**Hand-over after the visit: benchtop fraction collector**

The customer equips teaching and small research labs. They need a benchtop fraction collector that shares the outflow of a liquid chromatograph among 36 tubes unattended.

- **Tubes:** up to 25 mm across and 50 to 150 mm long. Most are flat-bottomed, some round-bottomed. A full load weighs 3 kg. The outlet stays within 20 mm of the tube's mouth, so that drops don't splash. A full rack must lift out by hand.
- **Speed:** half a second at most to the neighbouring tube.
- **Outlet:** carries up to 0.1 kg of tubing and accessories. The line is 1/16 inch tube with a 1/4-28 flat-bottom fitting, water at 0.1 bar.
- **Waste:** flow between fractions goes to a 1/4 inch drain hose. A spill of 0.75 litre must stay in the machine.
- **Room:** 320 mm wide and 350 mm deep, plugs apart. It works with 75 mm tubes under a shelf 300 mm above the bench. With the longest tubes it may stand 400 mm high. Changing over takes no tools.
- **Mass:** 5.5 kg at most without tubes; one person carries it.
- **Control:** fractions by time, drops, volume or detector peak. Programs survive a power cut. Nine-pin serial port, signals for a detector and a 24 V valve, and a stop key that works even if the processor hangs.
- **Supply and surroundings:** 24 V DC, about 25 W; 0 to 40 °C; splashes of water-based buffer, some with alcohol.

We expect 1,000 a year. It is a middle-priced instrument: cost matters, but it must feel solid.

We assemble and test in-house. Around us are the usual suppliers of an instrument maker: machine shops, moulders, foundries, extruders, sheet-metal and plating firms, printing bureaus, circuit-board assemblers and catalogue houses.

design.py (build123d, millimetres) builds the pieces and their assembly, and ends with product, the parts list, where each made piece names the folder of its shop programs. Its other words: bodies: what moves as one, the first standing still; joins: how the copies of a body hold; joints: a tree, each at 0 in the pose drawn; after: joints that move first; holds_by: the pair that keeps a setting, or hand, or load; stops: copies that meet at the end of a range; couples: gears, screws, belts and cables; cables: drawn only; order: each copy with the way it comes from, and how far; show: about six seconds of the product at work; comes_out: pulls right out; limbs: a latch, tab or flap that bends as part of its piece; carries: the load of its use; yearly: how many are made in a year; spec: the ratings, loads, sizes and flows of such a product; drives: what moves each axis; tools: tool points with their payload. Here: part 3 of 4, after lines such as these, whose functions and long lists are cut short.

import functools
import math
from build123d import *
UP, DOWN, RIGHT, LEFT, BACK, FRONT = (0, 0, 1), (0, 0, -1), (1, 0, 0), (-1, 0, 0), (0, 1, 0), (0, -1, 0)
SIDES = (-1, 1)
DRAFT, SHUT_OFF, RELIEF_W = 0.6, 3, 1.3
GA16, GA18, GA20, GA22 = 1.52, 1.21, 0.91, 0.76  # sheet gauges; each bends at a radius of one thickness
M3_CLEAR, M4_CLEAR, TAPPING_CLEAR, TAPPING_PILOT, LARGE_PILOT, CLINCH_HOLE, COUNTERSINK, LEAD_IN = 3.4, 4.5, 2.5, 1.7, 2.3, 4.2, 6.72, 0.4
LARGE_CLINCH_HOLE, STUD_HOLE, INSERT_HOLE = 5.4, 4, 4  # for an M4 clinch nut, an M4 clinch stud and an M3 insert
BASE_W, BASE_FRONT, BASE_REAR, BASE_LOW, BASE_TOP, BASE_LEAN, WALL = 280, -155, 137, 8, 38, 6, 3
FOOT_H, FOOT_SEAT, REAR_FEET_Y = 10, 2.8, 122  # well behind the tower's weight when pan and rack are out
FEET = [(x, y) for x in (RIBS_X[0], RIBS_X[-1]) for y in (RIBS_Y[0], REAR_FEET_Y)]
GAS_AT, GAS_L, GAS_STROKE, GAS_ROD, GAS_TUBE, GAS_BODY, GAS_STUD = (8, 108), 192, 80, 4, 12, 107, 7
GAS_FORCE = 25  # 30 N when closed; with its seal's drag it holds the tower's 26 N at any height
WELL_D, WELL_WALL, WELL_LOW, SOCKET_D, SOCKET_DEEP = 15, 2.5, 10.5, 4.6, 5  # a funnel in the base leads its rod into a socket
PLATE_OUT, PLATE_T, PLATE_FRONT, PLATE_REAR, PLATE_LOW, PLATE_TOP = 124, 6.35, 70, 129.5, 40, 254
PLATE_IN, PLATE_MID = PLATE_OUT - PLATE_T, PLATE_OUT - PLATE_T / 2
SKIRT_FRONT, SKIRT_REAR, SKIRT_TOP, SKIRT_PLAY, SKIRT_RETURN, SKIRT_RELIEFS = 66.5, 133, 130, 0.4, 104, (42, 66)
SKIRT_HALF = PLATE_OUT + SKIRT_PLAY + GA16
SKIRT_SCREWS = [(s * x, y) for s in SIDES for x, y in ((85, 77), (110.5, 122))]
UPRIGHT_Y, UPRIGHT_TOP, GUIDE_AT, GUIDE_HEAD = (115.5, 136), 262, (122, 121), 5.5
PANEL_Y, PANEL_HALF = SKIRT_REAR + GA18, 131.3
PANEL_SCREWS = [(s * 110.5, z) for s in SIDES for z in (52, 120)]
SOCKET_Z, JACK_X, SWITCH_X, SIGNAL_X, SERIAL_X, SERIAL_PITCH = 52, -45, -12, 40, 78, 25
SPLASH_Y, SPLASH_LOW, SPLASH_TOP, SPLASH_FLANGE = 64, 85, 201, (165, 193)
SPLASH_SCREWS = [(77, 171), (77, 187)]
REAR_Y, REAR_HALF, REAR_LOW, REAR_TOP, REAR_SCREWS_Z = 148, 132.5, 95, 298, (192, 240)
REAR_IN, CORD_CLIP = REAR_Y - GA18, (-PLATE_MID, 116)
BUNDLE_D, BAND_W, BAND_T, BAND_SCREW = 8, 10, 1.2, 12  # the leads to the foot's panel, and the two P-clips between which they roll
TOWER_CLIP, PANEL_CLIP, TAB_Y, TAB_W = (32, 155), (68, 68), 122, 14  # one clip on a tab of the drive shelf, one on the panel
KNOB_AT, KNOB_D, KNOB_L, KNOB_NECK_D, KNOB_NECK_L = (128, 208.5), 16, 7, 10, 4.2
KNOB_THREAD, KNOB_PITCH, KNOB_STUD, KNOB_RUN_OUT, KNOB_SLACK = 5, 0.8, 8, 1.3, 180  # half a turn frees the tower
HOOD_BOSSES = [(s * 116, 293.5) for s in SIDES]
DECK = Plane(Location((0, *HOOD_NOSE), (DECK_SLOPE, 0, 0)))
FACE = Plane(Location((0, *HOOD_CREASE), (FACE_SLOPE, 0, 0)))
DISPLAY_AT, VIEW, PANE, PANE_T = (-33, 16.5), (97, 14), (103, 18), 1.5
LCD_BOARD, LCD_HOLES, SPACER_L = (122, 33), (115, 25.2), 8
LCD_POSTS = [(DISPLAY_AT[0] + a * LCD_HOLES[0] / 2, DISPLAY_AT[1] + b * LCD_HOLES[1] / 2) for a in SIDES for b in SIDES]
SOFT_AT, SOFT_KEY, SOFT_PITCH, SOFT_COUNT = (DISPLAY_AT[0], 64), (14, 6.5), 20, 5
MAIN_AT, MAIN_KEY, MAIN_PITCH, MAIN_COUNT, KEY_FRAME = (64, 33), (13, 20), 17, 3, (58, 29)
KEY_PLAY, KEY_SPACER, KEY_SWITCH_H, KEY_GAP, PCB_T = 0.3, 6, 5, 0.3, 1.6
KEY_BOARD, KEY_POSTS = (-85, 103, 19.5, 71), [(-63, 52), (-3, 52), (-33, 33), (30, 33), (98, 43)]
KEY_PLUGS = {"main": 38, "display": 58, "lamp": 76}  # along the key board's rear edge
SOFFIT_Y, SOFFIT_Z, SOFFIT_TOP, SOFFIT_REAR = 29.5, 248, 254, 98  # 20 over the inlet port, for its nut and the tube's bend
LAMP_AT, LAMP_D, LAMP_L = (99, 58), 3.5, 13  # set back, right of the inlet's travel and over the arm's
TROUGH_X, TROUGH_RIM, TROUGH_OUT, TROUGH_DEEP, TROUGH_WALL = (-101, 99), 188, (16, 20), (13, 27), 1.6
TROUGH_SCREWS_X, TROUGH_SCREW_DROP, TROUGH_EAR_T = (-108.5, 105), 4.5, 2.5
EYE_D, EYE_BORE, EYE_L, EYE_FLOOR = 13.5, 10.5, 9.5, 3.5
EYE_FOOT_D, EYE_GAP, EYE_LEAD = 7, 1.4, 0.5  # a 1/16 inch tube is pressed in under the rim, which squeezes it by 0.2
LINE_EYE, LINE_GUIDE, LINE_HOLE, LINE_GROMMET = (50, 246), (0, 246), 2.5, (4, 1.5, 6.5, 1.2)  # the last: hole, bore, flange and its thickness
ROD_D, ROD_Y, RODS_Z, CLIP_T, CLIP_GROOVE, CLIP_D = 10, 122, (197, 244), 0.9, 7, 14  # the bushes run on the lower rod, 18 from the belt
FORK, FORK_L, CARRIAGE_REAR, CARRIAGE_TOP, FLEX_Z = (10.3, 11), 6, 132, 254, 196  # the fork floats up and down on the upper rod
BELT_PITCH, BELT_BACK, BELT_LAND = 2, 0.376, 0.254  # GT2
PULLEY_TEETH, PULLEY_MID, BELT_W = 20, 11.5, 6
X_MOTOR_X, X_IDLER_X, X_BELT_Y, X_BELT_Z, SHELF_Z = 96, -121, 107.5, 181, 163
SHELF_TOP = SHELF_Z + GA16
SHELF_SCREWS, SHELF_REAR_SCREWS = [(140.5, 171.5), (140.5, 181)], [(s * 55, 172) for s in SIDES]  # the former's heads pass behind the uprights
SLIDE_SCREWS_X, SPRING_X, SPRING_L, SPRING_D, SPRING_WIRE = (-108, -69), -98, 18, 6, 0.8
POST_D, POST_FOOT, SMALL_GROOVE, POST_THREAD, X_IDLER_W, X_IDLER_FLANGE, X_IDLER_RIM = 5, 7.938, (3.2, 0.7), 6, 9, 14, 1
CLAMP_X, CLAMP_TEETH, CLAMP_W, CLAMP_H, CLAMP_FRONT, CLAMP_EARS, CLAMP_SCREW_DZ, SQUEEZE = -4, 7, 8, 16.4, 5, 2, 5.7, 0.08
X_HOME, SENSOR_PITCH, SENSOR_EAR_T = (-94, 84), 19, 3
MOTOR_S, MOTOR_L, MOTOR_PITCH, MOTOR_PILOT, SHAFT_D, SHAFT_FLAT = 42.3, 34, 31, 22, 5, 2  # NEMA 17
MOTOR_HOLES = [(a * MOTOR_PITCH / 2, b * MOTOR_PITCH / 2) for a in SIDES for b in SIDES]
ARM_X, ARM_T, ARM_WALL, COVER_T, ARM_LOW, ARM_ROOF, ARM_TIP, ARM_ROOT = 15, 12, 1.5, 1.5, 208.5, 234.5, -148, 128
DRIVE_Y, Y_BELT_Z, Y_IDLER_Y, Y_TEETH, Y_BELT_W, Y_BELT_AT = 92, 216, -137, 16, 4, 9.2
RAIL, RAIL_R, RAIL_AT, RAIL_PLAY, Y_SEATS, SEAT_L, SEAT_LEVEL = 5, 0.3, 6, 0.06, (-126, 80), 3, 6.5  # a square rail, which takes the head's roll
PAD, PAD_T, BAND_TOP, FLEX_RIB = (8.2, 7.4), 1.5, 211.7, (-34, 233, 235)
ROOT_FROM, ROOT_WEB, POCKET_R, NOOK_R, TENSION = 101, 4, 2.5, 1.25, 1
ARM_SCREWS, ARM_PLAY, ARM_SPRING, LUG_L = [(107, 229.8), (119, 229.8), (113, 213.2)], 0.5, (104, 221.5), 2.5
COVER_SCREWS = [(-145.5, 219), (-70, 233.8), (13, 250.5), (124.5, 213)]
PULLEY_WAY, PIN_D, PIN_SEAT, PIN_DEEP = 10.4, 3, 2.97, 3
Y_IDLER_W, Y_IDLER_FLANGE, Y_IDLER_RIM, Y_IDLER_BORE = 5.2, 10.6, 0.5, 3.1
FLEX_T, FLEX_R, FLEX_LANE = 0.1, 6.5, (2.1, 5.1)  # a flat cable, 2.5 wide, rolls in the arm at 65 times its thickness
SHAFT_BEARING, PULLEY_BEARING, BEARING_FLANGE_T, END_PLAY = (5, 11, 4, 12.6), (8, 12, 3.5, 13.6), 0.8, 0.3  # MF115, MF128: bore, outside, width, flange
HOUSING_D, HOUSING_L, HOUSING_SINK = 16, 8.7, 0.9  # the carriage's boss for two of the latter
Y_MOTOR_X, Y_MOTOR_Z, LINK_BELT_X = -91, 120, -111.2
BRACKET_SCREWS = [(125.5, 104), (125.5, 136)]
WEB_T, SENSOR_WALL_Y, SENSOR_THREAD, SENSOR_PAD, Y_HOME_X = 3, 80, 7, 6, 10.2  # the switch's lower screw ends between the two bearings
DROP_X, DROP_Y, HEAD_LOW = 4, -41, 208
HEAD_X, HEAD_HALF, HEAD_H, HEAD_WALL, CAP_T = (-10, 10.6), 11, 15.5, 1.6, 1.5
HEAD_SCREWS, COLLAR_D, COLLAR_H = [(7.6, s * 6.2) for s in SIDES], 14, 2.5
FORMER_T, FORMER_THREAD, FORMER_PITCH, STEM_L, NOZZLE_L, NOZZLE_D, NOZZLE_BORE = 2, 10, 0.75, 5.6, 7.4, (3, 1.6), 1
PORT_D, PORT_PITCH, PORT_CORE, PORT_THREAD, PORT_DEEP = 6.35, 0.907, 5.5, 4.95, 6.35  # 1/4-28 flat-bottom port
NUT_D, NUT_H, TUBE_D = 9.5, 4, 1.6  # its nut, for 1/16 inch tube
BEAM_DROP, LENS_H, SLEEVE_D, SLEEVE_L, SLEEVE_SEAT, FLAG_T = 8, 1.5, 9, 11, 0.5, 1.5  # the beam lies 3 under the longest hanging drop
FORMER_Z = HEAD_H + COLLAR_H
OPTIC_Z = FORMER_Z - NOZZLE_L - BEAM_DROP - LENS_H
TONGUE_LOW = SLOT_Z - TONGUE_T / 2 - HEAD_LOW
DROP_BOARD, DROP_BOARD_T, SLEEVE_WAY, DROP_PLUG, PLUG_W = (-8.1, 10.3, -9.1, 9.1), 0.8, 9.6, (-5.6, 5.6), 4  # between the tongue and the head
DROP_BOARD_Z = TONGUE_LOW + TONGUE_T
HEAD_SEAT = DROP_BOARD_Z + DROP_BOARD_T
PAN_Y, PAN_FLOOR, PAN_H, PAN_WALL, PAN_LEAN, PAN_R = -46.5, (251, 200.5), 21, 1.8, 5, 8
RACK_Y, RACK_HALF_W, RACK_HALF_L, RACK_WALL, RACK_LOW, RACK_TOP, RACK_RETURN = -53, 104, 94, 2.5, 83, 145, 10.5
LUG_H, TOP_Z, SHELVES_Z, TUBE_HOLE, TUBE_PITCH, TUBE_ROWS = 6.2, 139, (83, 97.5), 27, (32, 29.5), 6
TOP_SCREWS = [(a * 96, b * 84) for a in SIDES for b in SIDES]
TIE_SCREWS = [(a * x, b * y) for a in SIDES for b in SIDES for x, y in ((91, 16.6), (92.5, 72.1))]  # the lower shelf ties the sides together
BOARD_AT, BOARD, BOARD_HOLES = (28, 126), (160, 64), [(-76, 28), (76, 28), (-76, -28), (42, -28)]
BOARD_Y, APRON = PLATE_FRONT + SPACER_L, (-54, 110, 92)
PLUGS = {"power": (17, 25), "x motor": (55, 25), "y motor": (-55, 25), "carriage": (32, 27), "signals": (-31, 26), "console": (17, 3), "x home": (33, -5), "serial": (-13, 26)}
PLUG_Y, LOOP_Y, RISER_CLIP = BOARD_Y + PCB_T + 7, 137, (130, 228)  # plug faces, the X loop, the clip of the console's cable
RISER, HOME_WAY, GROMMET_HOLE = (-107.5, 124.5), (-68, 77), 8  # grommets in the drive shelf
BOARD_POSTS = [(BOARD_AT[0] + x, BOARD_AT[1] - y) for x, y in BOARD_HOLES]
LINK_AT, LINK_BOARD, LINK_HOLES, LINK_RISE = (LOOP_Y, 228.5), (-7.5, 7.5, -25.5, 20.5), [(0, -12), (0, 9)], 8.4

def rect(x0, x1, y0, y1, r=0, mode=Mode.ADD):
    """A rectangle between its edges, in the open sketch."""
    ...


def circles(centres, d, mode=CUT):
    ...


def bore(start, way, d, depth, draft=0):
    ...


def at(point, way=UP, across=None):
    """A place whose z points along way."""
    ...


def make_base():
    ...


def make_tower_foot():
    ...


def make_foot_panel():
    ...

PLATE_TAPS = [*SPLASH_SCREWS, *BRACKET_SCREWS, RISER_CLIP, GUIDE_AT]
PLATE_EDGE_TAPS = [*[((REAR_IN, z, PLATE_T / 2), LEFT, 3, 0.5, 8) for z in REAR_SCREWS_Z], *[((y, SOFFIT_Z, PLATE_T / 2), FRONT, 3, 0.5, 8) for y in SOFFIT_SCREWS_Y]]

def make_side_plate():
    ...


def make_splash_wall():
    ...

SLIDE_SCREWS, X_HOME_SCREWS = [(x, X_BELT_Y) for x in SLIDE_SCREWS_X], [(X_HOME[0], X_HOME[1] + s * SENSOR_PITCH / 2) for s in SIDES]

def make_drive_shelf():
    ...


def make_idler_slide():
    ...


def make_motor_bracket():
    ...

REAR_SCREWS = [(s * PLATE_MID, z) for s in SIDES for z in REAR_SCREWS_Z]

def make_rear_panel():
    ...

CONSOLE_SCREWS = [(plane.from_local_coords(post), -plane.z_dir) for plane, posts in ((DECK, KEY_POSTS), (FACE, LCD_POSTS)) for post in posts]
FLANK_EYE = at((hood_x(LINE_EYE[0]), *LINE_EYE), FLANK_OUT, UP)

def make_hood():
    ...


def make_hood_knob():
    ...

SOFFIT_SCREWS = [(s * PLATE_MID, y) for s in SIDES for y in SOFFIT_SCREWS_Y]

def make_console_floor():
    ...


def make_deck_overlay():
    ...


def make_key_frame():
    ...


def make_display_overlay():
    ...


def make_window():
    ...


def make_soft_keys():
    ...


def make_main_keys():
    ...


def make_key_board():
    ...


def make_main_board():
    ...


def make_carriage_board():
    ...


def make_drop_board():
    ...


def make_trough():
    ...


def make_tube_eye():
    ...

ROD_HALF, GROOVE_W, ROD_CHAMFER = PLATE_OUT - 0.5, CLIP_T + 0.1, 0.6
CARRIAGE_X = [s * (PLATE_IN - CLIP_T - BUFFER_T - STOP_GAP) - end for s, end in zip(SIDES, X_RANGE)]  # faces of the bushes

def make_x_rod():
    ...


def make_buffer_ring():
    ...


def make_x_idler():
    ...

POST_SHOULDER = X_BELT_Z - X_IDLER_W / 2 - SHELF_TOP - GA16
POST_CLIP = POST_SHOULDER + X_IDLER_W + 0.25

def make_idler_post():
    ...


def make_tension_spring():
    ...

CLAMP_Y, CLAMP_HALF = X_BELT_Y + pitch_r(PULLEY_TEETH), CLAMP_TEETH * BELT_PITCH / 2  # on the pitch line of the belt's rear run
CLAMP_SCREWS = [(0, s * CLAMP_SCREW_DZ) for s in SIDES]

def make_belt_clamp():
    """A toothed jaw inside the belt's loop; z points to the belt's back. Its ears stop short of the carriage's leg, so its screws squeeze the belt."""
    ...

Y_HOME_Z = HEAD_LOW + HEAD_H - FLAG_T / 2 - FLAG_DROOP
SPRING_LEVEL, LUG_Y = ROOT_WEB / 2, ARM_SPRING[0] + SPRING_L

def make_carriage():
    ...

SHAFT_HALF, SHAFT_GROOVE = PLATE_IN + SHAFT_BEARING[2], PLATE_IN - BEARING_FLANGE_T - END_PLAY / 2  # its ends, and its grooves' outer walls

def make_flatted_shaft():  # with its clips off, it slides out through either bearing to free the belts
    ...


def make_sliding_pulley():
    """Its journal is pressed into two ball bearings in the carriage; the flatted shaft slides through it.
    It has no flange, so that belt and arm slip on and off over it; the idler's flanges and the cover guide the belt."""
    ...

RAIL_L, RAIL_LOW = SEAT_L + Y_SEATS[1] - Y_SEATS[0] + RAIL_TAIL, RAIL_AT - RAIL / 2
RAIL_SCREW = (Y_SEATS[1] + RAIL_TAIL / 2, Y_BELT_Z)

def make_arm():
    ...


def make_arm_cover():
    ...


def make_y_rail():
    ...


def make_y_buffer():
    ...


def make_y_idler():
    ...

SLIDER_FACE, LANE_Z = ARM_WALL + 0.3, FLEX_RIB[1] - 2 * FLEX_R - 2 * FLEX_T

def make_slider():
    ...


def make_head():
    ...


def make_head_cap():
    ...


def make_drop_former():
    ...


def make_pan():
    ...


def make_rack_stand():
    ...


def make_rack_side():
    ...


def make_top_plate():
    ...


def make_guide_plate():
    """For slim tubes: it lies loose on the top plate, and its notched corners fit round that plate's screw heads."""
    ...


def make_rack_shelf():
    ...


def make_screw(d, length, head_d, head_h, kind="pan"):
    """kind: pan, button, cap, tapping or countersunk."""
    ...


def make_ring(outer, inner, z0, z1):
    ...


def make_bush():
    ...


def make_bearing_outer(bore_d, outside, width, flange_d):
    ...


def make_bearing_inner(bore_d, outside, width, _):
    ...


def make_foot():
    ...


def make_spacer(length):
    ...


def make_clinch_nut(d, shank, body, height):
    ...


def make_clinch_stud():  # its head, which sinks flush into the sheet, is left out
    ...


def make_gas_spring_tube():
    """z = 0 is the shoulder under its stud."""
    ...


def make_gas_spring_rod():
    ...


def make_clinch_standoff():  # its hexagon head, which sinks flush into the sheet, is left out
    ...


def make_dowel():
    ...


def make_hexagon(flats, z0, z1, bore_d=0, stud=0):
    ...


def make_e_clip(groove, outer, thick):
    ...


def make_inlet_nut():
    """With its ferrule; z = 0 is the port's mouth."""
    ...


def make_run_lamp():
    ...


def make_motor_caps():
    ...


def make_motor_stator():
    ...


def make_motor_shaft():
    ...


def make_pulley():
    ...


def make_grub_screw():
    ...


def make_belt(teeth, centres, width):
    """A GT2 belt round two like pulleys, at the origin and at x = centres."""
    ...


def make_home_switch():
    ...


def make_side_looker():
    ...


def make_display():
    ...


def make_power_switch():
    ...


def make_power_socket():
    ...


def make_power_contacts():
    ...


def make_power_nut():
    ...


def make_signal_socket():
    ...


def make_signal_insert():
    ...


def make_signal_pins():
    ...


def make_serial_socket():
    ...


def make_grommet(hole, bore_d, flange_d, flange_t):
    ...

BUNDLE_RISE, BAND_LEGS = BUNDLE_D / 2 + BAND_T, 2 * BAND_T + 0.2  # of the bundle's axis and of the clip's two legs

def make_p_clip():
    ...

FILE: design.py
def make_cord_clip():
    with BuildPart() as clip:
        with BuildSketch(Plane.XZ):
            rect(-10, 4.5, 0, 2)
            circles([(-11, 4)], 8, Mode.ADD)
            circles([(-11, 4)], 5)
        extrude(amount=5, both=True)
        bore((0, 0, 0), UP, M3_CLEAR, 2)
    return clip.part


# ---------------------------------------------------------------- assembly
def side(x, y=0, z=0):
    """The place of a piece that is drawn in side view."""
    return at((x, y, z), RIGHT)


X_MOTOR, Y_MOTOR = at((X_MOTOR_X, X_BELT_Y, SHELF_Z), UP, FRONT), at((Y_MOTOR_X, DRIVE_Y, Y_MOTOR_Z), LEFT, FRONT)
PULLEYS = [X_MOTOR * Pos(0, 0, X_BELT_Z - PULLEY_MID - SHELF_Z), *[at((LINK_BELT_X + PULLEY_MID, DRIVE_Y, z), LEFT, FRONT) for z in (Y_MOTOR_Z, Y_BELT_Z)]]
BEARINGS = [at((s * (PLATE_IN - BEARING_FLANGE_T), DRIVE_Y, Y_BELT_Z), (s, 0, 0)) for s in SIDES]
PULLEY_BEARINGS = [at((ARM_X - deep + s * BEARING_FLANGE_T, DRIVE_Y, Y_BELT_Z), (-s, 0, 0)) for s, deep in zip(SIDES, (HOUSING_L, HOUSING_SINK))]
POST, HEAD, CLAMP = Pos(X_IDLER_X, X_BELT_Y, SHELF_TOP + GA16), Pos(DROP_X, DROP_Y, HEAD_LOW), at((CLAMP_X, CLAMP_Y, X_BELT_Z), BACK)
Y_HOME = at((Y_HOME_X, SENSOR_WALL_Y, Y_HOME_Z), FRONT, UP)
UNDER_DECK, UNDER_FACE = DECK.offset(-WALL - KEY_SPACER).location, FACE.offset(-WALL - SPACER_L).location
DECK_POSTS, FACE_POSTS = [UNDER_DECK * Pos(p) for p in KEY_POSTS], [UNDER_FACE * Pos(p) for p in LCD_POSTS]

MAIN_BOARD, KEY_BOARD_AT = at((BOARD_AT[0], BOARD_Y, BOARD_AT[1]), BACK), UNDER_DECK * Pos(0, 0, -PCB_T)
TROUGH_Z, EAR_Y, PORT_Z = TROUGH_RIM - TROUGH_SCREW_DROP, SPLASH_Y - TROUGH_EAR_T, HEAD_LOW + FORMER_Z + FORMER_T
CARRIAGE_BOARD, DROP_BOARD_AT = side(ARM_X + LINK_RISE, *LINK_AT), HEAD * Pos(0, 0, DROP_BOARD_Z)
LEAD_CLIPS = [at((TOWER_CLIP[0], TAB_Y - GA16, TOWER_CLIP[1]), BACK, DOWN), at((PANEL_CLIP[0], SKIRT_REAR, PANEL_CLIP[1]), FRONT, UP)]
X_BELT_L, Y_BELT_L, LINK_BELT_L = X_MOTOR_X - X_IDLER_X, DRIVE_Y - Y_IDLER_Y, Y_BELT_Z - Y_MOTOR_Z  # between centres

if __name__ == "__main__":
    side_plate, hood_knob, x_rod, buffer_ring, rack_side, rack_shelf = make_side_plate(), make_hood_knob(), make_x_rod(), make_buffer_ring(), make_rack_side(), make_rack_shelf()
    m3x4, m3x5, m3x6, m3x8, m3x10 = [make_screw(3, length, 5.7, 1.65, "button") for length in (4, 5, 6, 8, 10)]
    m3_countersunk, m3_cap, m4x8 = make_screw(3, 6, COUNTERSINK, 1.86, "countersunk"), make_screw(3, 5, GUIDE_HEAD, 3, "cap"), make_screw(4, 8, 7.6, 2.2, "button")
    m2x5, m2x8, m2x14, m4x10 = make_screw(2, 5, 4, 1.6), make_screw(2, 8, 4, 1.6), make_screw(2, 14, 4, 1.6), make_screw(4, 10, 8, 3.1)
    tapping_short, tapping_medium, tapping_long = [make_screw(2.2, length, 4.2, 1.83, "tapping") for length in (6.5, 9.5, 13)]
    tapping_large = make_screw(2.9, 9.5, 5.5, 2.41, "tapping")
    foot, m4_insert, m3_insert, clinch_nut, clinch_standoff = make_foot(), make_ring(5, 4, -6, 0), make_ring(4, 3, -5, 0), make_clinch_nut(3, CLINCH_HOLE, 6.3, 1.5), make_clinch_standoff()
    motor_caps, motor_stator, motor_shaft, pulley, grub_screw = make_motor_caps(), make_motor_stator(), make_motor_shaft(), make_pulley(), make_grub_screw()
    bush, rod_clip, tension_spring = make_bush(), make_e_clip(CLIP_GROOVE, CLIP_D, CLIP_T), make_tension_spring()
    bearing_outer, bearing_inner, hub_outer, hub_inner = [make(*sizes) for sizes in (SHAFT_BEARING, PULLEY_BEARING) for make in (make_bearing_outer, make_bearing_inner)]
    small_clip, cable_clip, grommet, m2_insert = make_e_clip(SMALL_GROOVE[0], 7, 0.6), make_cord_clip(), make_grommet(GROMMET_HOLE, 5, 12, 1.8), make_ring(3, 2, -3, 0)
    home_switch, side_looker, y_buffer, tube_eye = make_home_switch(), make_side_looker(), make_y_buffer(), make_tube_eye()
    p_clip, clinch_stud, m4_washer, m4_nut = make_p_clip(), make_clinch_stud(), make_ring(9, 4.3, 0, 0.8), make_hexagon(7, 0, 3.2, 4)
    key_spacer, display_spacer, jack_post, foot_washer = make_spacer(KEY_SPACER), make_spacer(SPACER_L), make_hexagon(4.75, 0, 5, stud=5), make_ring(10.6, 4.3, -FOOT_SEAT, 1 - FOOT_SEAT)
    assembly = Compound(children=[
        Pos() * make_base(),  # Base-1
        *[at((x, y, FOOT_H), DOWN) * m4_insert for x, y in FEET],  # Foot insert
        *[Pos(x, y, FOOT_H) * foot for x, y in FEET],  # Foot
        *[Pos(x, y, FOOT_H) * foot_washer for x, y in FEET],  # Foot washer
        *[at((x, y, FOOT_H - FOOT_SEAT), DOWN) * m4x10 for x, y in FEET],  # Foot screw
        *[Pos(x, y, BASE_TOP) * m4_insert for x, y in SKIRT_SCREWS],  # Base insert
        Pos() * make_tower_foot(),  # Tower foot-1
        *[Pos(x, y, BASE_TOP + GA16) * m4x8 for x, y in SKIRT_SCREWS],  # Tower foot screw
        *[at((x, SKIRT_REAR - GA16, z), FRONT) * clinch_nut for x, z in PANEL_SCREWS],  # Panel nut
        *[side(x) * side_plate for x in (-PLATE_OUT, PLATE_IN)],  # Side plate
        *[at((s * PLATE_OUT, *GUIDE_AT), (s, 0, 0)) * m3_cap for s in SIDES],  # Guide screw with thread lock
        Pos() * make_drive_shelf(),  # Drive shelf-1
        *[at((x, y, SHELF_Z), DOWN) * clinch_nut for x, y in [*SLIDE_SCREWS, *X_HOME_SCREWS]],  # Shelf nut
        *[at((x, REAR_IN - GA16, z), FRONT) * clinch_nut for x, z in SHELF_REAR_SCREWS],  # Flange nut
        *[at((s * (PLATE_IN - GA16), y, z), (-s, 0, 0)) * clinch_nut for s in SIDES for y, z in SHELF_SCREWS],  # Side nut
        *[at((s * PLATE_OUT, y, z), (s, 0, 0)) * m3x10 for s in SIDES for y, z in SHELF_SCREWS],  # Shelf screw
        Pos(*GAS_AT, SHELF_TOP) * make_clinch_nut(4, LARGE_CLINCH_HOLE, 7.9, 2),  # Gas spring nut-1
        Pos(*GAS_AT, SHELF_Z) * make_gas_spring_tube(),  # Gas spring tube-1
        Pos(*GAS_AT, WELL_LOW) * make_gas_spring_rod(),  # Gas spring rod-1
        *[place * p_clip for place in LEAD_CLIPS],  # Lead clip
        *[place * Pos(BAND_SCREW, 0, -t) * clinch_stud for place, t in zip(LEAD_CLIPS, (GA16, GA18))],  # Clip stud
        *[place * Pos(BAND_SCREW, 0, BAND_LEGS) * m4_washer for place in LEAD_CLIPS],  # Stud washer
        *[place * Pos(BAND_SCREW, 0, BAND_LEGS + 0.8) * m4_nut for place in LEAD_CLIPS],  # Stud nut
        Pos() * make_motor_bracket(),  # Motor bracket-1
        *[side(GA16 - PLATE_IN, y, z) * m3x6 for y, z in BRACKET_SCREWS],  # Bracket screw
        *[place * motor_caps for place in (X_MOTOR, Y_MOTOR)],  # Motor housing
        *[place * motor_stator for place in (X_MOTOR, Y_MOTOR)],  # Motor stator
        *[place * motor_shaft for place in (X_MOTOR, Y_MOTOR)],  # Motor shaft
        *[place * Pos(x, y, GA16) * m3x6 for place in (X_MOTOR, Y_MOTOR) for x, y in MOTOR_HOLES],  # Motor screw with thread lock
        *[place * pulley for place in PULLEYS],  # Pulley
        *[place * at((0, SHAFT_FLAT + 5, 3.5), BACK) * grub_screw for place in PULLEYS],  # Grub screw with thread lock
        Pos(0, 0, SHELF_TOP) * make_idler_slide(),  # Idler slide-1
        POST * make_idler_post(),  # Idler post-1
        POST * at((0, 0, -GA16), DOWN) * m3x6,  # Post screw with thread lock-1
        POST * Pos(0, 0, POST_SHOULDER) * make_x_idler(),  # X idler-1
        POST * Pos(0, 0, POST_CLIP + 0.05) * small_clip,  # Idler clip-1
        side(SPRING_X, X_BELT_Y, SHELF_TOP) * tension_spring,  # Tension spring-1
        *[Pos(x, y, SHELF_TOP + GA16) * m3x6 for x, y in SLIDE_SCREWS],  # Slide screw
        at((X_MOTOR_X, X_BELT_Y, X_BELT_Z), UP, LEFT) * make_belt(PULLEY_TEETH, X_BELT_L, BELT_W),  # X belt-1
        at((LINK_BELT_X, DRIVE_Y, Y_MOTOR_Z), LEFT, UP) * make_belt(PULLEY_TEETH, LINK_BELT_L, BELT_W),  # Link belt-1
        at((*X_HOME, SHELF_TOP), UP, BACK) * home_switch,  # Home switch-1
        *[Pos(x, y, SHELF_TOP + SENSOR_EAR_T) * m3x8 for x, y in X_HOME_SCREWS],  # X switch screw
        *[side(0, ROD_Y, z) * x_rod for z in RODS_Z],  # X rod
        *[at((s * PLATE_IN, ROD_Y, z), (-s, 0, 0), FRONT) * rod_clip for z in RODS_Z for s in SIDES],  # Rod clip
        *[at((s * (PLATE_IN - CLIP_T), ROD_Y, RODS_Z[0]), (-s, 0, 0)) * buffer_ring for s in SIDES],  # Buffer ring
        *[place * bearing_outer for place in BEARINGS],  # Bearing outer ring
        *[place * bearing_inner for place in BEARINGS],  # Bearing inner ring
        side(0, DRIVE_Y, Y_BELT_Z) * make_flatted_shaft(),  # Flatted shaft-1
        *[at((s * (SHAFT_GROOVE - 0.05), DRIVE_Y, Y_BELT_Z), (-s, 0, 0), FRONT) * small_clip for s in SIDES],  # Shaft clip
        side(ARM_X) * make_carriage(),  # Carriage-1
        *[at((x - s, ROD_Y, RODS_Z[0]), (s, 0, 0)) * bush for s, x in zip(SIDES, CARRIAGE_X)],  # Bush
        *[place * hub_outer for place in PULLEY_BEARINGS],  # Pulley bearing outer ring
        *[place * hub_inner for place in PULLEY_BEARINGS],  # Pulley bearing inner ring
        *[side(ARM_X, y, z) * m3_insert for y, z in ARM_SCREWS],  # Carriage insert
        CLAMP * make_belt_clamp(),  # Belt clamp-1
        *[CLAMP * at((x, y, -CLAMP_FRONT), DOWN) * tapping_long for x, y in CLAMP_SCREWS],  # Clamp screw
        Y_HOME * home_switch,  # Home switch-2
        *[Y_HOME * Pos(s * SENSOR_PITCH / 2, 0, SENSOR_EAR_T) * tapping_large for s in SIDES],  # Y switch screw
        side(ARM_X) * make_arm(),  # Arm-1
        *[side(ARM_X + ROOT_WEB, y, z) * m3x8 for y, z in ARM_SCREWS],  # Arm screw
        at((ARM_X + SPRING_LEVEL, *ARM_SPRING), BACK) * tension_spring,  # Tension spring-2
        side(ARM_X, DRIVE_Y, Y_BELT_Z) * make_sliding_pulley(),  # Sliding pulley-1
        side(ARM_X + SEAT_LEVEL - PIN_DEEP, Y_IDLER_Y, Y_BELT_Z) * make_dowel(),  # Idler pin-1
        side(ARM_X + Y_BELT_AT - Y_IDLER_W / 2, Y_IDLER_Y, Y_BELT_Z) * make_y_idler(),  # Y idler-1
        at((ARM_X + Y_BELT_AT, DRIVE_Y, Y_BELT_Z), LEFT, FRONT) * make_belt(Y_TEETH, Y_BELT_L, Y_BELT_W),  # Y belt-1
        at((ARM_X + RAIL_AT, Y_SEATS[0] - SEAT_L, Y_BELT_Z), BACK) * make_y_rail(),  # Y rail-1
        side(ARM_X + RAIL_LOW + RAIL, *RAIL_SCREW) * m2x8,  # Rail screw with thread lock-1
        *[at((ARM_X + RAIL_AT, y, Y_BELT_Z), (0, -s, 0)) * y_buffer for s, y in zip(SIDES, Y_SEATS)],  # Y buffer
        side(ARM_X + ARM_T) * make_arm_cover(),  # Arm cover-1
        *[side(ARM_X + ARM_T + COVER_T, y, z) * m2x5 for y, z in COVER_SCREWS],  # Cover screw
        side(ARM_X + ARM_T + COVER_T, *LINE_GUIDE) * make_grommet(*LINE_GROMMET),  # Line grommet-1
        CARRIAGE_BOARD * make_carriage_board(),  # Carriage board-1
        *[CARRIAGE_BOARD * Pos(y, z, PCB_T) * tapping_medium for y, z in LINK_HOLES],  # Carriage board screw
        side(ARM_X, DROP_Y, Y_BELT_Z) * make_slider(),  # Slider-1
        DROP_BOARD_AT * make_drop_board(),  # Drop board-1
        HEAD * make_head(),  # Head-1
        HEAD * make_head_cap(),  # Head cap-1
        *[HEAD * Pos(x, y, HEAD_H) * m2x14 for x, y in HEAD_SCREWS],  # Head screw
        *[HEAD * Pos(x, y, TONGUE_LOW) * m2_insert for x, y in HEAD_SCREWS],  # Cap insert
        HEAD * Pos(0, 0, FORMER_Z) * make_drop_former(),  # Drop former-1
        Pos(DROP_X, DROP_Y, PORT_Z) * make_inlet_nut(),  # Inlet nut-1
        HEAD * Pos(0, 0, CAP_T - SLEEVE_SEAT) * make_ring(SLEEVE_D, SLEEVE_D - 2, 0, SLEEVE_L),  # Glass sleeve-1
        HEAD * Pos(0, 0, OPTIC_Z) * side_looker,  # Drop emitter-1
        HEAD * at((0, 0, OPTIC_Z), UP, LEFT) * side_looker,  # Drop detector-1
        Pos() * make_splash_wall(),  # Splash wall-1
        *[at((s * (PLATE_OUT + GA18), y, z), (s, 0, 0)) * m3x6 for s in SIDES for y, z in SPLASH_SCREWS],  # Wall screw
        *[at((x, PLATE_FRONT, z), BACK) * clinch_standoff for x, z in BOARD_POSTS],  # Board standoff
        MAIN_BOARD * make_main_board(),  # Main board-1
        *[at((x, BOARD_Y + PCB_T, z), BACK) * m3x5 for x, z in BOARD_POSTS],  # Board screw
        *[at((x, SPLASH_Y + GA18, TROUGH_Z), BACK) * clinch_nut for x in TROUGH_SCREWS_X],  # Trough nut
        Pos(0, SPLASH_Y, TROUGH_RIM) * make_trough(),  # Trough-1
        *[place * tube_eye for place in (at((TROUGH_SCREWS_X[0], EAR_Y, TROUGH_Z), FRONT), FLANK_EYE)],  # Tube eye
        at((TROUGH_SCREWS_X[0], EAR_Y - EYE_FLOOR, TROUGH_Z), FRONT) * m3x10,  # Eye screw-1
        FLANK_EYE * Pos(0, 0, EYE_FLOOR) * m3x8,  # Flank eye screw-1
        FLANK_EYE * make_ring(INSERT_HOLE, 3, -WALL, 0),  # Flank insert-1
        at((TROUGH_SCREWS_X[1], EAR_Y, TROUGH_Z), FRONT) * m3x6,  # Trough screw-1
        Pos() * make_console_floor(),  # Console floor-1
        *[Pos(x, y, SOFFIT_Z + GA18) * m3x6 for x, y in SOFFIT_SCREWS],  # Floor screw
        Pos(*LAMP_AT, SOFFIT_Z + GA18) * make_run_lamp(),  # Run lamp-1
        Pos() * make_hood(),  # Hood-1
        *[at((s * SKIRT_HALF, *KNOB_AT), (s, 0, 0)) * hood_knob for s in SIDES],  # Hood knob
        *[place * key_spacer for place in DECK_POSTS],  # Key spacer
        *[place * display_spacer for place in FACE_POSTS],  # Display spacer
        *[at(start, -way) * m3_countersunk for start, way in CONSOLE_SCREWS],  # Spacer screw
        *[place * at((0, 0, -PCB_T), DOWN) * m3x4 for place in DECK_POSTS],  # Key board screw
        *[place * at((0, 0, -PCB_T), DOWN) * m3x6 for place in FACE_POSTS],  # Display screw
        DECK.location * Pos(*SOFT_AT, -WALL) * make_soft_keys(),  # Soft keys-1
        DECK.location * Pos(*MAIN_AT, -WALL) * make_main_keys(),  # Main keys-1
        KEY_BOARD_AT * make_key_board(),  # Key board-1
        UNDER_FACE * Pos(DISPLAY_AT) * make_display(),  # Display-1
        FACE.location * Pos(*DISPLAY_AT, -PANE_T) * make_window(),  # Display window-1
        FACE.location * make_display_overlay(),  # Display overlay-1
        DECK.location * make_deck_overlay(),  # Deck overlay-1
        DECK.location * Pos(MAIN_AT) * make_key_frame(),  # Key frame-1
        Pos() * make_rear_panel(),  # Rear panel-1
        Pos() * make_foot_panel(),  # Foot panel-1
        *[at((x, PANEL_Y, z), BACK) * m3x4 for x, z in PANEL_SCREWS],  # Panel screw
        at((JACK_X, PANEL_Y, SOCKET_Z), BACK) * make_power_socket(),  # Power socket-1
        at((JACK_X, PANEL_Y, SOCKET_Z), BACK) * make_power_contacts(),  # Power socket contacts-1
        at((JACK_X, SKIRT_REAR + 2, SOCKET_Z), BACK) * make_power_nut(),  # Power socket nut-1
        at((SWITCH_X, PANEL_Y, SOCKET_Z), BACK) * make_power_switch(),  # Power switch-1
        at((SERIAL_X, SKIRT_REAR, SOCKET_Z), BACK) * make_serial_socket(),  # Serial socket-1
        *[at((SERIAL_X + s * SERIAL_PITCH / 2, PANEL_Y, SOCKET_Z), BACK) * jack_post for s in SIDES],  # Jack post
        at((SIGNAL_X, SKIRT_REAR, SOCKET_Z), BACK) * make_signal_socket(),  # Signal socket-1
        at((SIGNAL_X, SKIRT_REAR, SOCKET_Z), BACK) * make_signal_insert(),  # Signal socket insert-1
        at((SIGNAL_X, SKIRT_REAR, SOCKET_Z), BACK) * make_signal_pins(),  # Signal socket pins-1
        at((SIGNAL_X, PANEL_Y - 2, SOCKET_Z), BACK) * make_hexagon(18, 2, 4, 16.08),  # Signal socket nut-1
        at((CORD_CLIP[0], REAR_IN, CORD_CLIP[1]), FRONT) * clinch_nut,  # Clip nut-1
        at((CORD_CLIP[0], REAR_Y, CORD_CLIP[1]), BACK) * cable_clip,  # Cord clip-1
        at((-PLATE_IN, *RISER_CLIP), RIGHT, FRONT) * cable_clip,  # Cord clip-2
        at((CORD_CLIP[0], REAR_Y + 2, CORD_CLIP[1]), BACK) * m3x6,  # Clip screw-1
        side(2 - PLATE_IN, *RISER_CLIP) * m3x6,  # Clip screw-2
        *[Pos(x, y, SHELF_TOP - 0.01) * grommet for x, y in (RISER, HOME_WAY)],  # Grommet
        *[at((x, REAR_Y, z), BACK) * m3x6 for x, z in REAR_SCREWS],  # Rear screw
        *[at((x, REAR_Y, z), BACK) * m3x4 for x, z in SHELF_REAR_SCREWS],  # Flange screw
        *[at((x, REAR_Y, z), BACK) * tapping_large for x, z in HOOD_BOSSES],  # Hood screw
        Pos(0, PAN_Y, BASE_TOP) * make_pan(),  # Pan-1
        Pos(0, RACK_Y) * make_rack_stand(),  # Rack stand-1
        *[at((s * RACK_HALF_W, RACK_Y, 0), (-s, 0, 0), (0, -s, 0)) * rack_side for s in SIDES],  # Rack side
        *[Pos(0, RACK_Y, z) * rack_shelf for z in SHELVES_Z],  # Rack shelf
        Pos(0, RACK_Y, TOP_Z) * make_top_plate(),  # Top plate-1
        Pos(0, RACK_Y, TOP_Z + GA20) * make_guide_plate(),  # Guide plate-1
        *[Pos(x, RACK_Y + y, TOP_Z + GA20) * tapping_short for x, y in TOP_SCREWS],  # Top plate screw
        *[at((x, RACK_Y + y, SHELVES_Z[0]), DOWN) * tapping_short for x, y in TIE_SCREWS],  # Tie screw
    ])


# ---------------------------------------------------------------- product
def n(name, *numbers):
    """Copies by number: n("Foot", 4) is the first four, n("Foot", 3, 4) the third to the fourth."""
    return [f"{name}-{k}" for k in range(numbers[0] if len(numbers) > 1 else 1, numbers[-1] + 1)]


def made(folder, material, finish, **more):
    return {"folder": folder, "material": material, "finish": finish, **more}


def bought(name, material, finish, grams, **more):
    return {"bought": name, "material": material, "finish": finish, "grams": grams, **more}


def standard(size, *names):
    return {name: {"bought": size} for name in names}


def thread(male, d, pitch, start, end):
    return {"male": male, "d": d, "pitch": pitch, "from": list(start), "to": list(end)}


def axial(male, d, pitch, z0, z1, x=0, y=0):
    return thread(male, d, pitch, (x, y, z0), (x, y, z1))


def put(copies, way=None, travel=20, **more):
    step = {"put": [copies] if isinstance(copies, str) else copies, **more}
    return {**step, "from": list(way), "travel": travel} if way else step


def group(name, *steps):
    return {"group": name, "steps": list(steps)}


def hinge(name, on, point, axis):
    return {"name": name, "type": "hinge", "on": on, "moves": name, "at": list(point), "axis": list(axis)}


def belt(teeth, centres, width):
    return bought(f"endless timing belt GT2, 2 mm pitch, {width} wide, {2 * centres + teeth * BELT_PITCH} long, glass cords", "rubber", "black rubber", round(centres * width / 330, 1), flexible=True)


def cable(d, finish, **runs):
    """A cable through its points, body by body; between two bodies it loops."""
    through = []
    for body, points in runs.items():
        points = [Vector(point) for point in points]
        legs = [(b - a).normalized() for a, b in zip(points, points[1:])]
        ways = [legs[0], *[(a + b).normalized() for a, b in zip(legs, legs[1:])], legs[-1]]
        through += [[body, list(point), list(way)] for point, way in zip(points, ways)]
    return {"d": d, "finish": finish, "through": through}


def from_plug(name, aside=0):
    """The first stretch of a cable that leaves the main board."""
    x, z = BOARD_AT[0] + PLUGS[name][0] + aside, BOARD_AT[1] - PLUGS[name][1]
    return [(x, y, z) for y in (PLUG_Y, PLUG_Y + 3)]


def to_socket(x, z, end, lane):
    """The last stretch of a lead that ends on the foot's panel: it runs along the base at y = lane, and rises to its socket."""
    return [(92, lane + 10, 48), *[(along, lane, BASE_TOP + 3) for along in (78, 72, x + 24, x + 18)], (x + 3, end - 15, z - 3), (x, end - 3, z), (x, end, z)]


def panel_lead(d, finish, start, aside, outward, end):
    """A lead from the main board through both P-clips; aside and outward give its place in the bundle."""
    (upper, high), (lower, low) = TOWER_CLIP, PANEL_CLIP
    rise = [(50, 116, 130), (52, 123, 142), (47, 125.5, 152), *[(upper + x, TAB_Y - GA16 + BUNDLE_RISE, high) for x in (6, -6, -10)]]
    run = [*[(lower + x, SKIRT_REAR - BUNDLE_RISE, low) for x in (-30, -6, 6, 14)], (lower + 26, 120, low - 6)]
    return cable(d, finish, tower=[*start, *beside(rise, (0, aside, outward))], frame=[*beside(run, (0, aside, -outward)), *end])


def beside(points, step):
    return [Vector(point) + step for point in points]


def flat_cable(ways, pitch, **runs):
    """A flat cable as its two outer conductors; each stretch is (the way across it, its points), and a fold's way is the fold's line."""
    half = (ways - 1) * pitch / 2
    return [cable(FLEX_T, "white plastic", **{body: [point for across, points in stretches for point in beside(points, Vector(across) * s * half)] for body, stretches in runs.items()})
            for s in SIDES]


def from_key_plug(name):
    return [DECK.from_local_coords((KEY_PLUGS[name], KEY_BOARD[3] + y, 2.7 - WALL - KEY_SPACER)) for y in (-1, 3)]


WHITE, WHITE_PAINT, GREY_PAINT, CREAM = "#e4e6ea plastic", "#e4e6ea paint", "#66676c paint", "#e6e5dc"
STEEL, SHEET_ALUMINIUM, ZINC, STAINLESS, ACETAL, BLACK = "steel DC01", "aluminium 5052-H32", "zinc steel", "stainless steel", "acetal (POM)", "black plastic"
MOTOR = "NEMA stepper motor 17, 42 x 34, D shaft 5, 0.26 N m, 1.3 A"
RUBBER_FOOT = "rubber foot 20 x 10, screw hole M4, 9 kg"
BEARING, HUB_BEARING = "stainless flanged ball bearing MF115ZZ, 5 x 11 x 4", "stainless flanged ball bearing MF128ZZ, 8 x 12 x 3.5"
DC_SOCKET = "DC barrel socket, panel 5.5 x 2.5, M12, 24 V 5 A"
GX_SOCKET = "GX aviation connector, 16 mm panel socket, 8 pins, 125 V, 5 A"
GAS_SPRING = f"gas spring {GAS_ROD}/{GAS_TUBE}, stroke {GAS_STROKE}, length {GAS_L}, {GAS_FORCE} N, M4 ends"
MOTOR_1, MOTOR_2 = [[f"Motor {part}-{k}" for part in ("housing", "stator", "shaft")] for k in (1, 2)]
IDLER = ["Idler slide-1", "Idler post-1", "Post screw with thread lock-1", "X idler-1", "Idler clip-1"]
GUIDE_SCREWS, KNOBS = n("Guide screw with thread lock", 2), ("left knob", "right knob")
OPTICS = ["Drop emitter-1", "Drop detector-1"]
JACK_END, SWITCH_END = PANEL_Y - 18, PANEL_Y - 19.5
LAMP_WAY = [*from_key_plug("lamp"), (78, 104, 263), (84, 104, 255), (92, 92, 251), (LAMP_AT[0], 72, 250), (LAMP_AT[0], LAMP_AT[1] + 2.75, 250)]
FLEX_X, FLEX_RETURN, FLEX_RISER, LINK_X = ARM_X + sum(FLEX_LANE) / 2, ARM_X + 8.5, BOARD_AT[0] + PLUGS["carriage"][0], ARM_X + LINK_RISE + PCB_T
FLEX_HIGH, FLEX_LOW, FLEX_FLOOR, FLEX_ROOF = FLEX_RIB[1] - FLEX_T, LANE_Z + FLEX_T, SHELF_TOP + FLEX_T, FLEX_Z - FLEX_T
X_FLEX_FIXED = [(RIGHT, [(FLEX_RISER, y, z) for y, z in ((80.8, 94.8), (80.8, 90), (84, 83), (91, 80), (98, 83), (101, 90), (101, 135), (112, 156), (118, 164.8), (123, 165.4))]),
                (RIGHT, [(FLEX_RISER, y, FLEX_FLOOR) for y in (128, 131)]), ((1, -1, 0), [(FLEX_RISER, LOOP_Y, FLEX_FLOOR)]), (FRONT, [(x, LOOP_Y, FLEX_FLOOR) for x in (54, 50, 15, 10, -32, -37)])]

X_FLEX_MOVING = [(FRONT, [*[(x, LOOP_Y, FLEX_ROOF) for x in (-37, -32, 10, 23)], *[(LINK_X + x, LOOP_Y, FLEX_Z + z) for x, z in ((0.2, 0.9), (1, 3), (1, 8))]])]
Y_FLEX_FIXED = [(UP, [(LINK_X + 0.5, y, LINK_AT[1]) for y in (130.5, 126)]), ((-0.7, 0, 0.7), [(24, 112, 231.5)]), (LEFT, [(FLEX_RETURN, y, FLEX_HIGH) for y in (100, 94, 60, 20, -20, -26)]),
                (FRONT, [(21, -30, FLEX_HIGH)]), (RIGHT, [(FLEX_X, y, FLEX_HIGH) for y in (-26, -20, 19, 24)])]
Y_FLEX_MOVING = [(RIGHT, [(FLEX_X, y, FLEX_LOW) for y in (24, 19, -24)]),
                 (BACK, [(x, -28.5, z) for x, z in ((18.2, FLEX_LOW), (16.9, 219.6), (16.8, 216.4), (16, 215.8), (13, 215.8), (8, 216.6), (0, 216.8))]),
                 (RIGHT, [(DROP_X + DROP_PLUG[0], DROP_Y + DROP_PLUG[1] + y, HEAD_LOW + HEAD_SEAT + 0.5) for y in (5, 1.9)])]
Y_HOME_LEAD = [*[(x, LOOP_Y, z) for x, z in ((LINK_X + 1.5, 248), (LINK_X + 1.5, 251), (21, 256), (12, 255), (5, 247))], (2, 134, 238), (1.5, 126, 234.5), (1.5, 112, 230), (1, 82, 227.5), (2, 76, 227),
               (Y_HOME_X - 3.15, 75, 227)]
LINE_HEAD = [(DROP_X + x, DROP_Y + y, PORT_Z + z) for x, y, z in ((0, 0, -PORT_DEEP), (0, 0, 2), (0, 0, 5), (0, 3, 12), (-0.5, 10, 15), (-1, 18, 12), (-2, 21, 5), (-2, 16, 0), (-3.5, 9, 0.5), (-9, 4, 2))]
LINE_ARM = [(ARM_X + x, *LINE_GUIDE) for x in (-6, 0, ARM_T + COVER_T + 2, ARM_T + COVER_T + 8)]
LINE_HOOD = [(FLANK_EYE * Pos((EYE_FOOT_D + TUBE_D) / 2, -along, out)).position for along, out in ((-39, -6), (-35, 0), (-26, 2.5), (-8, EYE_GAP / 2), (8, EYE_GAP / 2), (30, 2))]
DECK_OUT, FACE_OUT = tuple(DECK.z_dir), tuple(FACE.z_dir)
DECK_IN, FACE_IN = tuple(-DECK.z_dir), tuple(-FACE.z_dir)

product = {
    "name": "Benchtop X-Y fraction collector",
    "yearly": 1000,
    "pieces": {
        "Base": made("base", "ABS", WHITE),
        "Tower foot": made("tower_foot", STEEL, WHITE_PAINT),
        "Foot panel": made("foot_panel", SHEET_ALUMINIUM, "black paint"),
        "Side plate": made("side_plate", "aluminium 6061-T6", "black anodised aluminium", threads=[
            *[axial(False, 3, 0.5, 0, PLATE_T, y, z) for y, z in PLATE_TAPS], axial(False, KNOB_THREAD, KNOB_PITCH, 0, PLATE_T, *KNOB_AT),
            *[thread(False, d, pitch, start, Vector(start) + Vector(way) * depth) for start, way, d, pitch, depth in PLATE_EDGE_TAPS]]),
        "Drive shelf": made("drive_shelf", STEEL, ZINC),
        "Motor bracket": made("motor_bracket", STEEL, ZINC),
        "Idler slide": made("idler_slide", STEEL, ZINC),
        "Idler post": made("idler_post", "stainless steel 303", STAINLESS),
        "X idler": made("x_idler", ACETAL, BLACK),
        "Tension spring": made("tension_spring", "spring steel", "spring steel"),
        "Buffer ring": made("buffer_ring", "rubber NBR", "black rubber"),
        "Flatted shaft": made("flatted_shaft", "stainless steel 303", STAINLESS),
        "Carriage": made("carriage", "PA6-GF30", BLACK),
        "Belt clamp": made("belt_clamp", ACETAL, BLACK),
        "Arm": made("arm", "aluminium 6061-T6", f"{CREAM} paint"),
        "Arm cover": made("arm_cover", "ABS", f"{CREAM} plastic"),
        "Sliding pulley": made("sliding_pulley", ACETAL, BLACK),
        "Y idler": made("y_idler", ACETAL, BLACK),
        "Y rail": made("y_rail", "stainless steel 303", STAINLESS),
        "Y buffer": made("y_buffer", "rubber NBR", "black rubber"),
        "Slider": made("slider", ACETAL, BLACK),
        "Head": made("head", "PBT-GF30", "#d4d4d6 plastic", threads=[axial(False, FORMER_THREAD, FORMER_PITCH, FORMER_Z, FORMER_Z - STEM_L)]),
        "Head cap": made("head_cap", "PBT-GF30", "#d4d4d6 plastic"),
        "Drop former": made("drop_former", "PET", "white plastic", threads=[
            axial(True, FORMER_THREAD, FORMER_PITCH, -RELIEF_W, -STEM_L), axial(False, PORT_D, PORT_PITCH, FORMER_T, FORMER_T - PORT_THREAD)]),
        "Splash wall": made("splash_wall", STEEL, GREY_PAINT),
        "Trough": made("trough", "PP", "#66676c plastic"),
        "Tube eye": made("tube_eye", ACETAL, "#b8b8bc plastic"),
        "Console floor": made("console_floor", SHEET_ALUMINIUM, "black paint"),
        "Hood": made("hood", "ABS V0", WHITE),
        "Hood knob": made("hood_knob", "stainless steel 303", STAINLESS, threads=[axial(True, KNOB_THREAD, KNOB_PITCH, -KNOB_RUN_OUT, -KNOB_STUD)]),
        "Soft keys": made("soft_keys", "silicone", "black rubber"),
        "Main keys": made("main_keys", "silicone", "#ececf0 plastic"),
        "Display window": made("window", "acrylic", "#189a0c plastic"),
        "Display overlay": made("display_overlay", "PET", "#98999c plastic"),
        "Deck overlay": made("deck_overlay", "PET", "#f6f6fa plastic"),
        "Key frame": made("key_frame", "PET", BLACK),
        "Main board": made("main_board", "FR4", "green"),
        "Key board": made("key_board", "FR4", "green"),
        "Carriage board": made("carriage_board", "FR4", "green"),
        "Drop board": made("drop_board", "FR4", "green"),
        "Rear panel": made("rear_panel", SHEET_ALUMINIUM, "black paint"),
        "Pan": made("pan", "PP", "#cdd1d8 plastic"),
        "Rack stand": made("rack_stand", "stainless steel 304", STAINLESS),
        "Rack side": made("rack_side", "PP", "#cdd1d8 plastic"),
        "Rack shelf": made("rack_shelf", "stainless steel 304", STAINLESS),
        "Top plate": made("top_plate", "stainless spring steel 301", STAINLESS),
        "Guide plate": made("guide_plate", "stainless steel 304", STAINLESS),
        "Motor housing": bought(MOTOR, "aluminium", "aluminium", 53.2, threads=[axial(False, 3, 0.5, 0, -5, x, y) for x, y in MOTOR_HOLES]),
        "Motor stator": bought(MOTOR, "steel", "blackened steel", 162.6),
        "Motor shaft": bought(MOTOR, "steel", "steel", 4.1),
        "Gas spring tube": bought(GAS_SPRING, "mild steel S235", "black paint", 42, threads=[axial(True, 4, 0.7, 0, GAS_STUD)]),
        "Gas spring rod": bought(GAS_SPRING, "steel C35", "chrome", 11),
        "Pulley": bought("timing pulley GT2, 20 teeth, 6 mm belt, bore 5", "aluminium", "black paint", 6, threads=[thread(False, 3, 0.5, (0, 8, 3.5), (0, SHAFT_D / 2, 3.5))]),
        "X belt": belt(PULLEY_TEETH, X_BELT_L, BELT_W),
        "Link belt": belt(PULLEY_TEETH, LINK_BELT_L, BELT_W),
        "Y belt": belt(Y_TEETH, Y_BELT_L, Y_BELT_W),
        "Bearing outer ring": bought(BEARING, STAINLESS, STAINLESS, 1.1),
        "Bearing inner ring": bought(BEARING, STAINLESS, STAINLESS, 0.4),
        "Pulley bearing outer ring": bought(HUB_BEARING, STAINLESS, STAINLESS, 0.8),
        "Pulley bearing inner ring": bought(HUB_BEARING, STAINLESS, STAINLESS, 0.4),
        "X rod": bought(f"linear shaft 10 h6 x {2 * ROD_HALF:.0f}, hardened and ground stainless, a ring groove at each end", "stainless steel 420", STAINLESS, 149),
        "Bush": bought("flanged plain bush 10 x 12 x 10, flange 18, plastic", "filled pa6 with solid lubricant", "dark grey plastic", 0.71),
        "Foot": bought(RUBBER_FOOT, "rubber", "black rubber", 2.79),
        "Foot washer": bought(RUBBER_FOOT, ZINC, ZINC, 0.58),
        "Home switch": bought("slotted optical home switch, 3.1 gap, two ears, side leads, 5 V 20 mA", "PC", BLACK, 1.5),
        "Glass sleeve": bought(f"borosilicate glass tube 9 x 1, ground to {SLEEVE_L} long", "glass", "clear", 0.62),
        "Inlet nut": bought("short flangeless nut 1/4-28 with ferrule, for 1/16 inch tube, PPS", "PPS-GF40", "white plastic", 0.6, threads=[axial(True, PORT_D, PORT_PITCH, 0.5, 0.5 - PORT_THREAD)]),
        "Drop emitter": bought("side-looking infrared LED 940 nm, 1.3 V 20 mA, 0.03 W", "PC", "clear", 0.1),
        "Drop detector": bought("side-looking phototransistor 940 nm, 5 V", "PC", BLACK, 0.1),
        "Run lamp": bought("red LED with a diffusing rod 3.5 x 13, 2 V 20 mA", "PC", "#d8321c plastic", 0.2),
        "Display": bought("character LCD module 16 x 1, 122 x 33, green backlight, I2C backpack, 5 V 0.1 A", "FR4", "#1d6b2c plastic", 48),
        **{name: bought(f"hexagon standoff M3 x {length}, female-female, 5.5 across flats, brass", "brass", "brass", grams, threads=[axial(False, 3, 0.5, 0, length)])
           for name, length, grams in (("Key spacer", KEY_SPACER, 1.06), ("Display spacer", SPACER_L, 1.41))},
        "Board standoff": bought("blind self-clinching standoff M3 x 8", "steel", ZINC, 0.6, threads=[axial(False, 3, 0.5, SPACER_L, SPACER_L - 4)]),
        "Power socket": bought(DC_SOCKET, "pa6, glass-filled", BLACK, 2.01, threads=[axial(True, 12, 1, -14, 0)]),
        "Power socket contacts": bought(DC_SOCKET, "brass, nickel-plated", "nickel", 0.55),
        "Power socket nut": bought(DC_SOCKET, "brass, nickel-plated", "nickel", 2.07, threads=[axial(False, 12, 1, -6.3, -2)]),
        "Power switch": bought("rectangular rocker switch 21 x 15, cut-out 19.2 x 13, 1-pole, 6 A", "PA6", BLACK, 4),
        "Serial socket": bought("D-sub socket, 9 pins, solder cups, clinch nuts M3", "steel", "nickel", 6, threads=[axial(False, 3, 0.5, 0, -4.5, s * SERIAL_PITCH / 2) for s in SIDES]),
        "Jack post": bought("D-sub jack post, 4-40 inside, M3 x 5 stud", "brass", "nickel", 0.8, threads=[axial(True, 3, 0.5, 0, -5)]),
        "Signal socket": bought(GX_SOCKET, "zinc alloy, nickel plated", "nickel", 9.6, threads=[axial(True, 16, 1, 0, 11.5)]),
        "Signal socket insert": bought(GX_SOCKET, "phenolic", BLACK, 1.2),
        "Signal socket pins": bought(GX_SOCKET, "brass, silver plated", "brass", 0.91),
        "Signal socket nut": bought(GX_SOCKET, "brass, nickel plated", "nickel", 1.4, threads=[axial(False, 16, 1, 2, 4)]),
        "Grommet": bought("rubber grommet for an 8 mm hole, 8 x 5, 1.5 mm panel", "rubber", "black rubber", 0.5, flexible=True),
        "Line grommet": bought("rubber grommet for a 4 mm hole, 4 x 1.5, 1.5 mm panel", "rubber", "black rubber", 0.1, flexible=True),
        "Lead clip": bought("nylon P-clip 8 mm, 10 wide, M4, black", "pa6", BLACK, 0.75, flexible=True),
        "Cord clip": bought("nylon cable clip for a 5 mm cord, M3", "PA6", WHITE, 0.6),
        **standard("ISO7380 M3x6", "Bracket screw", "Motor screw with thread lock", "Post screw with thread lock", "Slide screw", "Wall screw", "Floor screw", "Display screw",
                   "Trough screw", "Rear screw", "Clip screw"),
        **standard("ISO7380 M3x4", "Key board screw", "Panel screw", "Flange screw"),
        **standard("ISO7380 M3x5", "Board screw"),
        **standard("ISO7380 M3x8", "X switch screw", "Arm screw", "Flank eye screw"),
        **standard("ISO7380 M3x10", "Shelf screw", "Eye screw"),
        **standard("ISO7380 M4x8", "Tower foot screw"),
        **standard("ISO4762 M3x5", "Guide screw with thread lock"),
        **standard("ISO7045 M4x10", "Foot screw"),
        **standard("ISO7045 M2x5", "Cover screw"),
        **standard("ISO7045 M2x8", "Rail screw with thread lock"),
        **standard("ISO7045 M2x14", "Head screw"),
        **standard("ISO10642 M3x6", "Spacer screw"),
        **standard("ISO4026 M3x5", "Grub screw with thread lock"),
        **standard("TAPPING 2.2x6.5", "Top plate screw", "Tie screw"),
        **standard("TAPPING 2.2x9.5", "Carriage board screw"),
        **standard("TAPPING 2.2x13", "Clamp screw"),
        **standard("TAPPING 2.9x9.5", "Hood screw", "Y switch screw"),
        **standard("CLINCH M3", "Shelf nut", "Side nut", "Flange nut", "Trough nut", "Panel nut", "Clip nut"),
        **standard("CLINCH M4", "Gas spring nut"),
        **standard("STUD M4x10", "Clip stud"),
        **standard("ISO7089 M4", "Stud washer"),
        **standard("ISO4032 M4", "Stud nut"),
        **standard("INSERT M2x3", "Cap insert"),
        **standard("INSERT M3x3", "Flank insert"),
        **standard("INSERT M3x5", "Carriage insert"),
        **standard("INSERT M4x6", "Foot insert", "Base insert"),
        **standard("DIN6799 7", "Rod clip"),
        **standard("DIN6799 3.2", "Idler clip", "Shaft clip"),
        **standard("ISO2338 3x10", "Idler pin"),
    },
    "bodies": {
        "frame": ["Base-1"],
        "tower": [*n("Side plate", 2), *GUIDE_SCREWS, *n("Bearing outer ring", 2), *n("X rod", 2), *n("Rod clip", 4), *n("Buffer ring", 2),
                  "Drive shelf-1", *n("Shelf nut", 4), *n("Side nut", 4), *n("Flange nut", 2), *n("Shelf screw", 4), *n("Grommet", 2), "Home switch-1", *n("X switch screw", 2),
                  "Gas spring nut-1", "Gas spring tube-1", "Lead clip-1", "Clip stud-1", "Stud washer-1", "Stud nut-1", "Flank insert-1", "Tube eye-2", "Flank eye screw-1",
                  *n("Board standoff", 4), "Main board-1", *n("Board screw", 4), "Motor bracket-1", *n("Bracket screw", 2), *MOTOR_1[:2], *MOTOR_2[:2], *n("Motor screw with thread lock", 8),
                  *[copy for copy in IDLER if copy != "X idler-1"], "Tension spring-1", *n("Slide screw", 2), "X belt-1", "Link belt-1",
                  "Splash wall-1", *n("Wall screw", 4), *n("Trough nut", 2), "Trough-1", "Tube eye-1", "Eye screw-1", "Trough screw-1", "Console floor-1", *n("Floor screw", 4), "Run lamp-1",
                  "Hood-1", *n("Key spacer", 5), *n("Display spacer", 4), *n("Spacer screw", 9), *n("Key board screw", 5), *n("Display screw", 4), "Soft keys-1", "Main keys-1", "Key board-1",
                  "Display-1", "Display window-1", "Display overlay-1", "Deck overlay-1", "Key frame-1",
                  "Rear panel-1", "Clip nut-1", *n("Cord clip", 2), *n("Clip screw", 2), *n("Rear screw", 4), *n("Flange screw", 2), *n("Hood screw", 2)],
        **{name: [copy] for name, copy in zip(KNOBS, n("Hood knob", 2))},
        "carriage": ["Carriage-1", *n("Bush", 2), *n("Pulley bearing outer ring", 2), *n("Carriage insert", 3), "Belt clamp-1", *n("Clamp screw", 2), "Home switch-2", *n("Y switch screw", 2),
                     "Arm-1", *n("Arm screw", 3), "Tension spring-2", "Idler pin-1", "Y belt-1", "Y rail-1", *n("Y buffer", 2), "Arm cover-1", *n("Cover screw", 4),
                     "Rail screw with thread lock-1", "Line grommet-1", "Carriage board-1", *n("Carriage board screw", 2)],
        "head": ["Slider-1", "Head-1", "Head cap-1", *n("Cap insert", 2), *n("Head screw", 2), "Drop former-1", "Inlet nut-1", "Glass sleeve-1", "Drop board-1", *OPTICS],
        "x rotor": ["Motor shaft-1", "Pulley-1", "Grub screw with thread lock-1"],
        "x idler": ["X idler-1"],
        "y rotor": ["Motor shaft-2", "Pulley-2", "Grub screw with thread lock-2"],
        "y shaft": ["Flatted shaft-1", *n("Shaft clip", 2), "Pulley-3", "Grub screw with thread lock-3", *n("Bearing inner ring", 2)],
        "y pulley": ["Sliding pulley-1", *n("Pulley bearing inner ring", 2)],
        "y idler": ["Y idler-1"],
        "rack": [*n("Rack side", 2), *n("Rack shelf", 2), "Top plate-1", *n("Top plate screw", 4), *n("Tie screw", 8), "Guide plate-1"],
    },
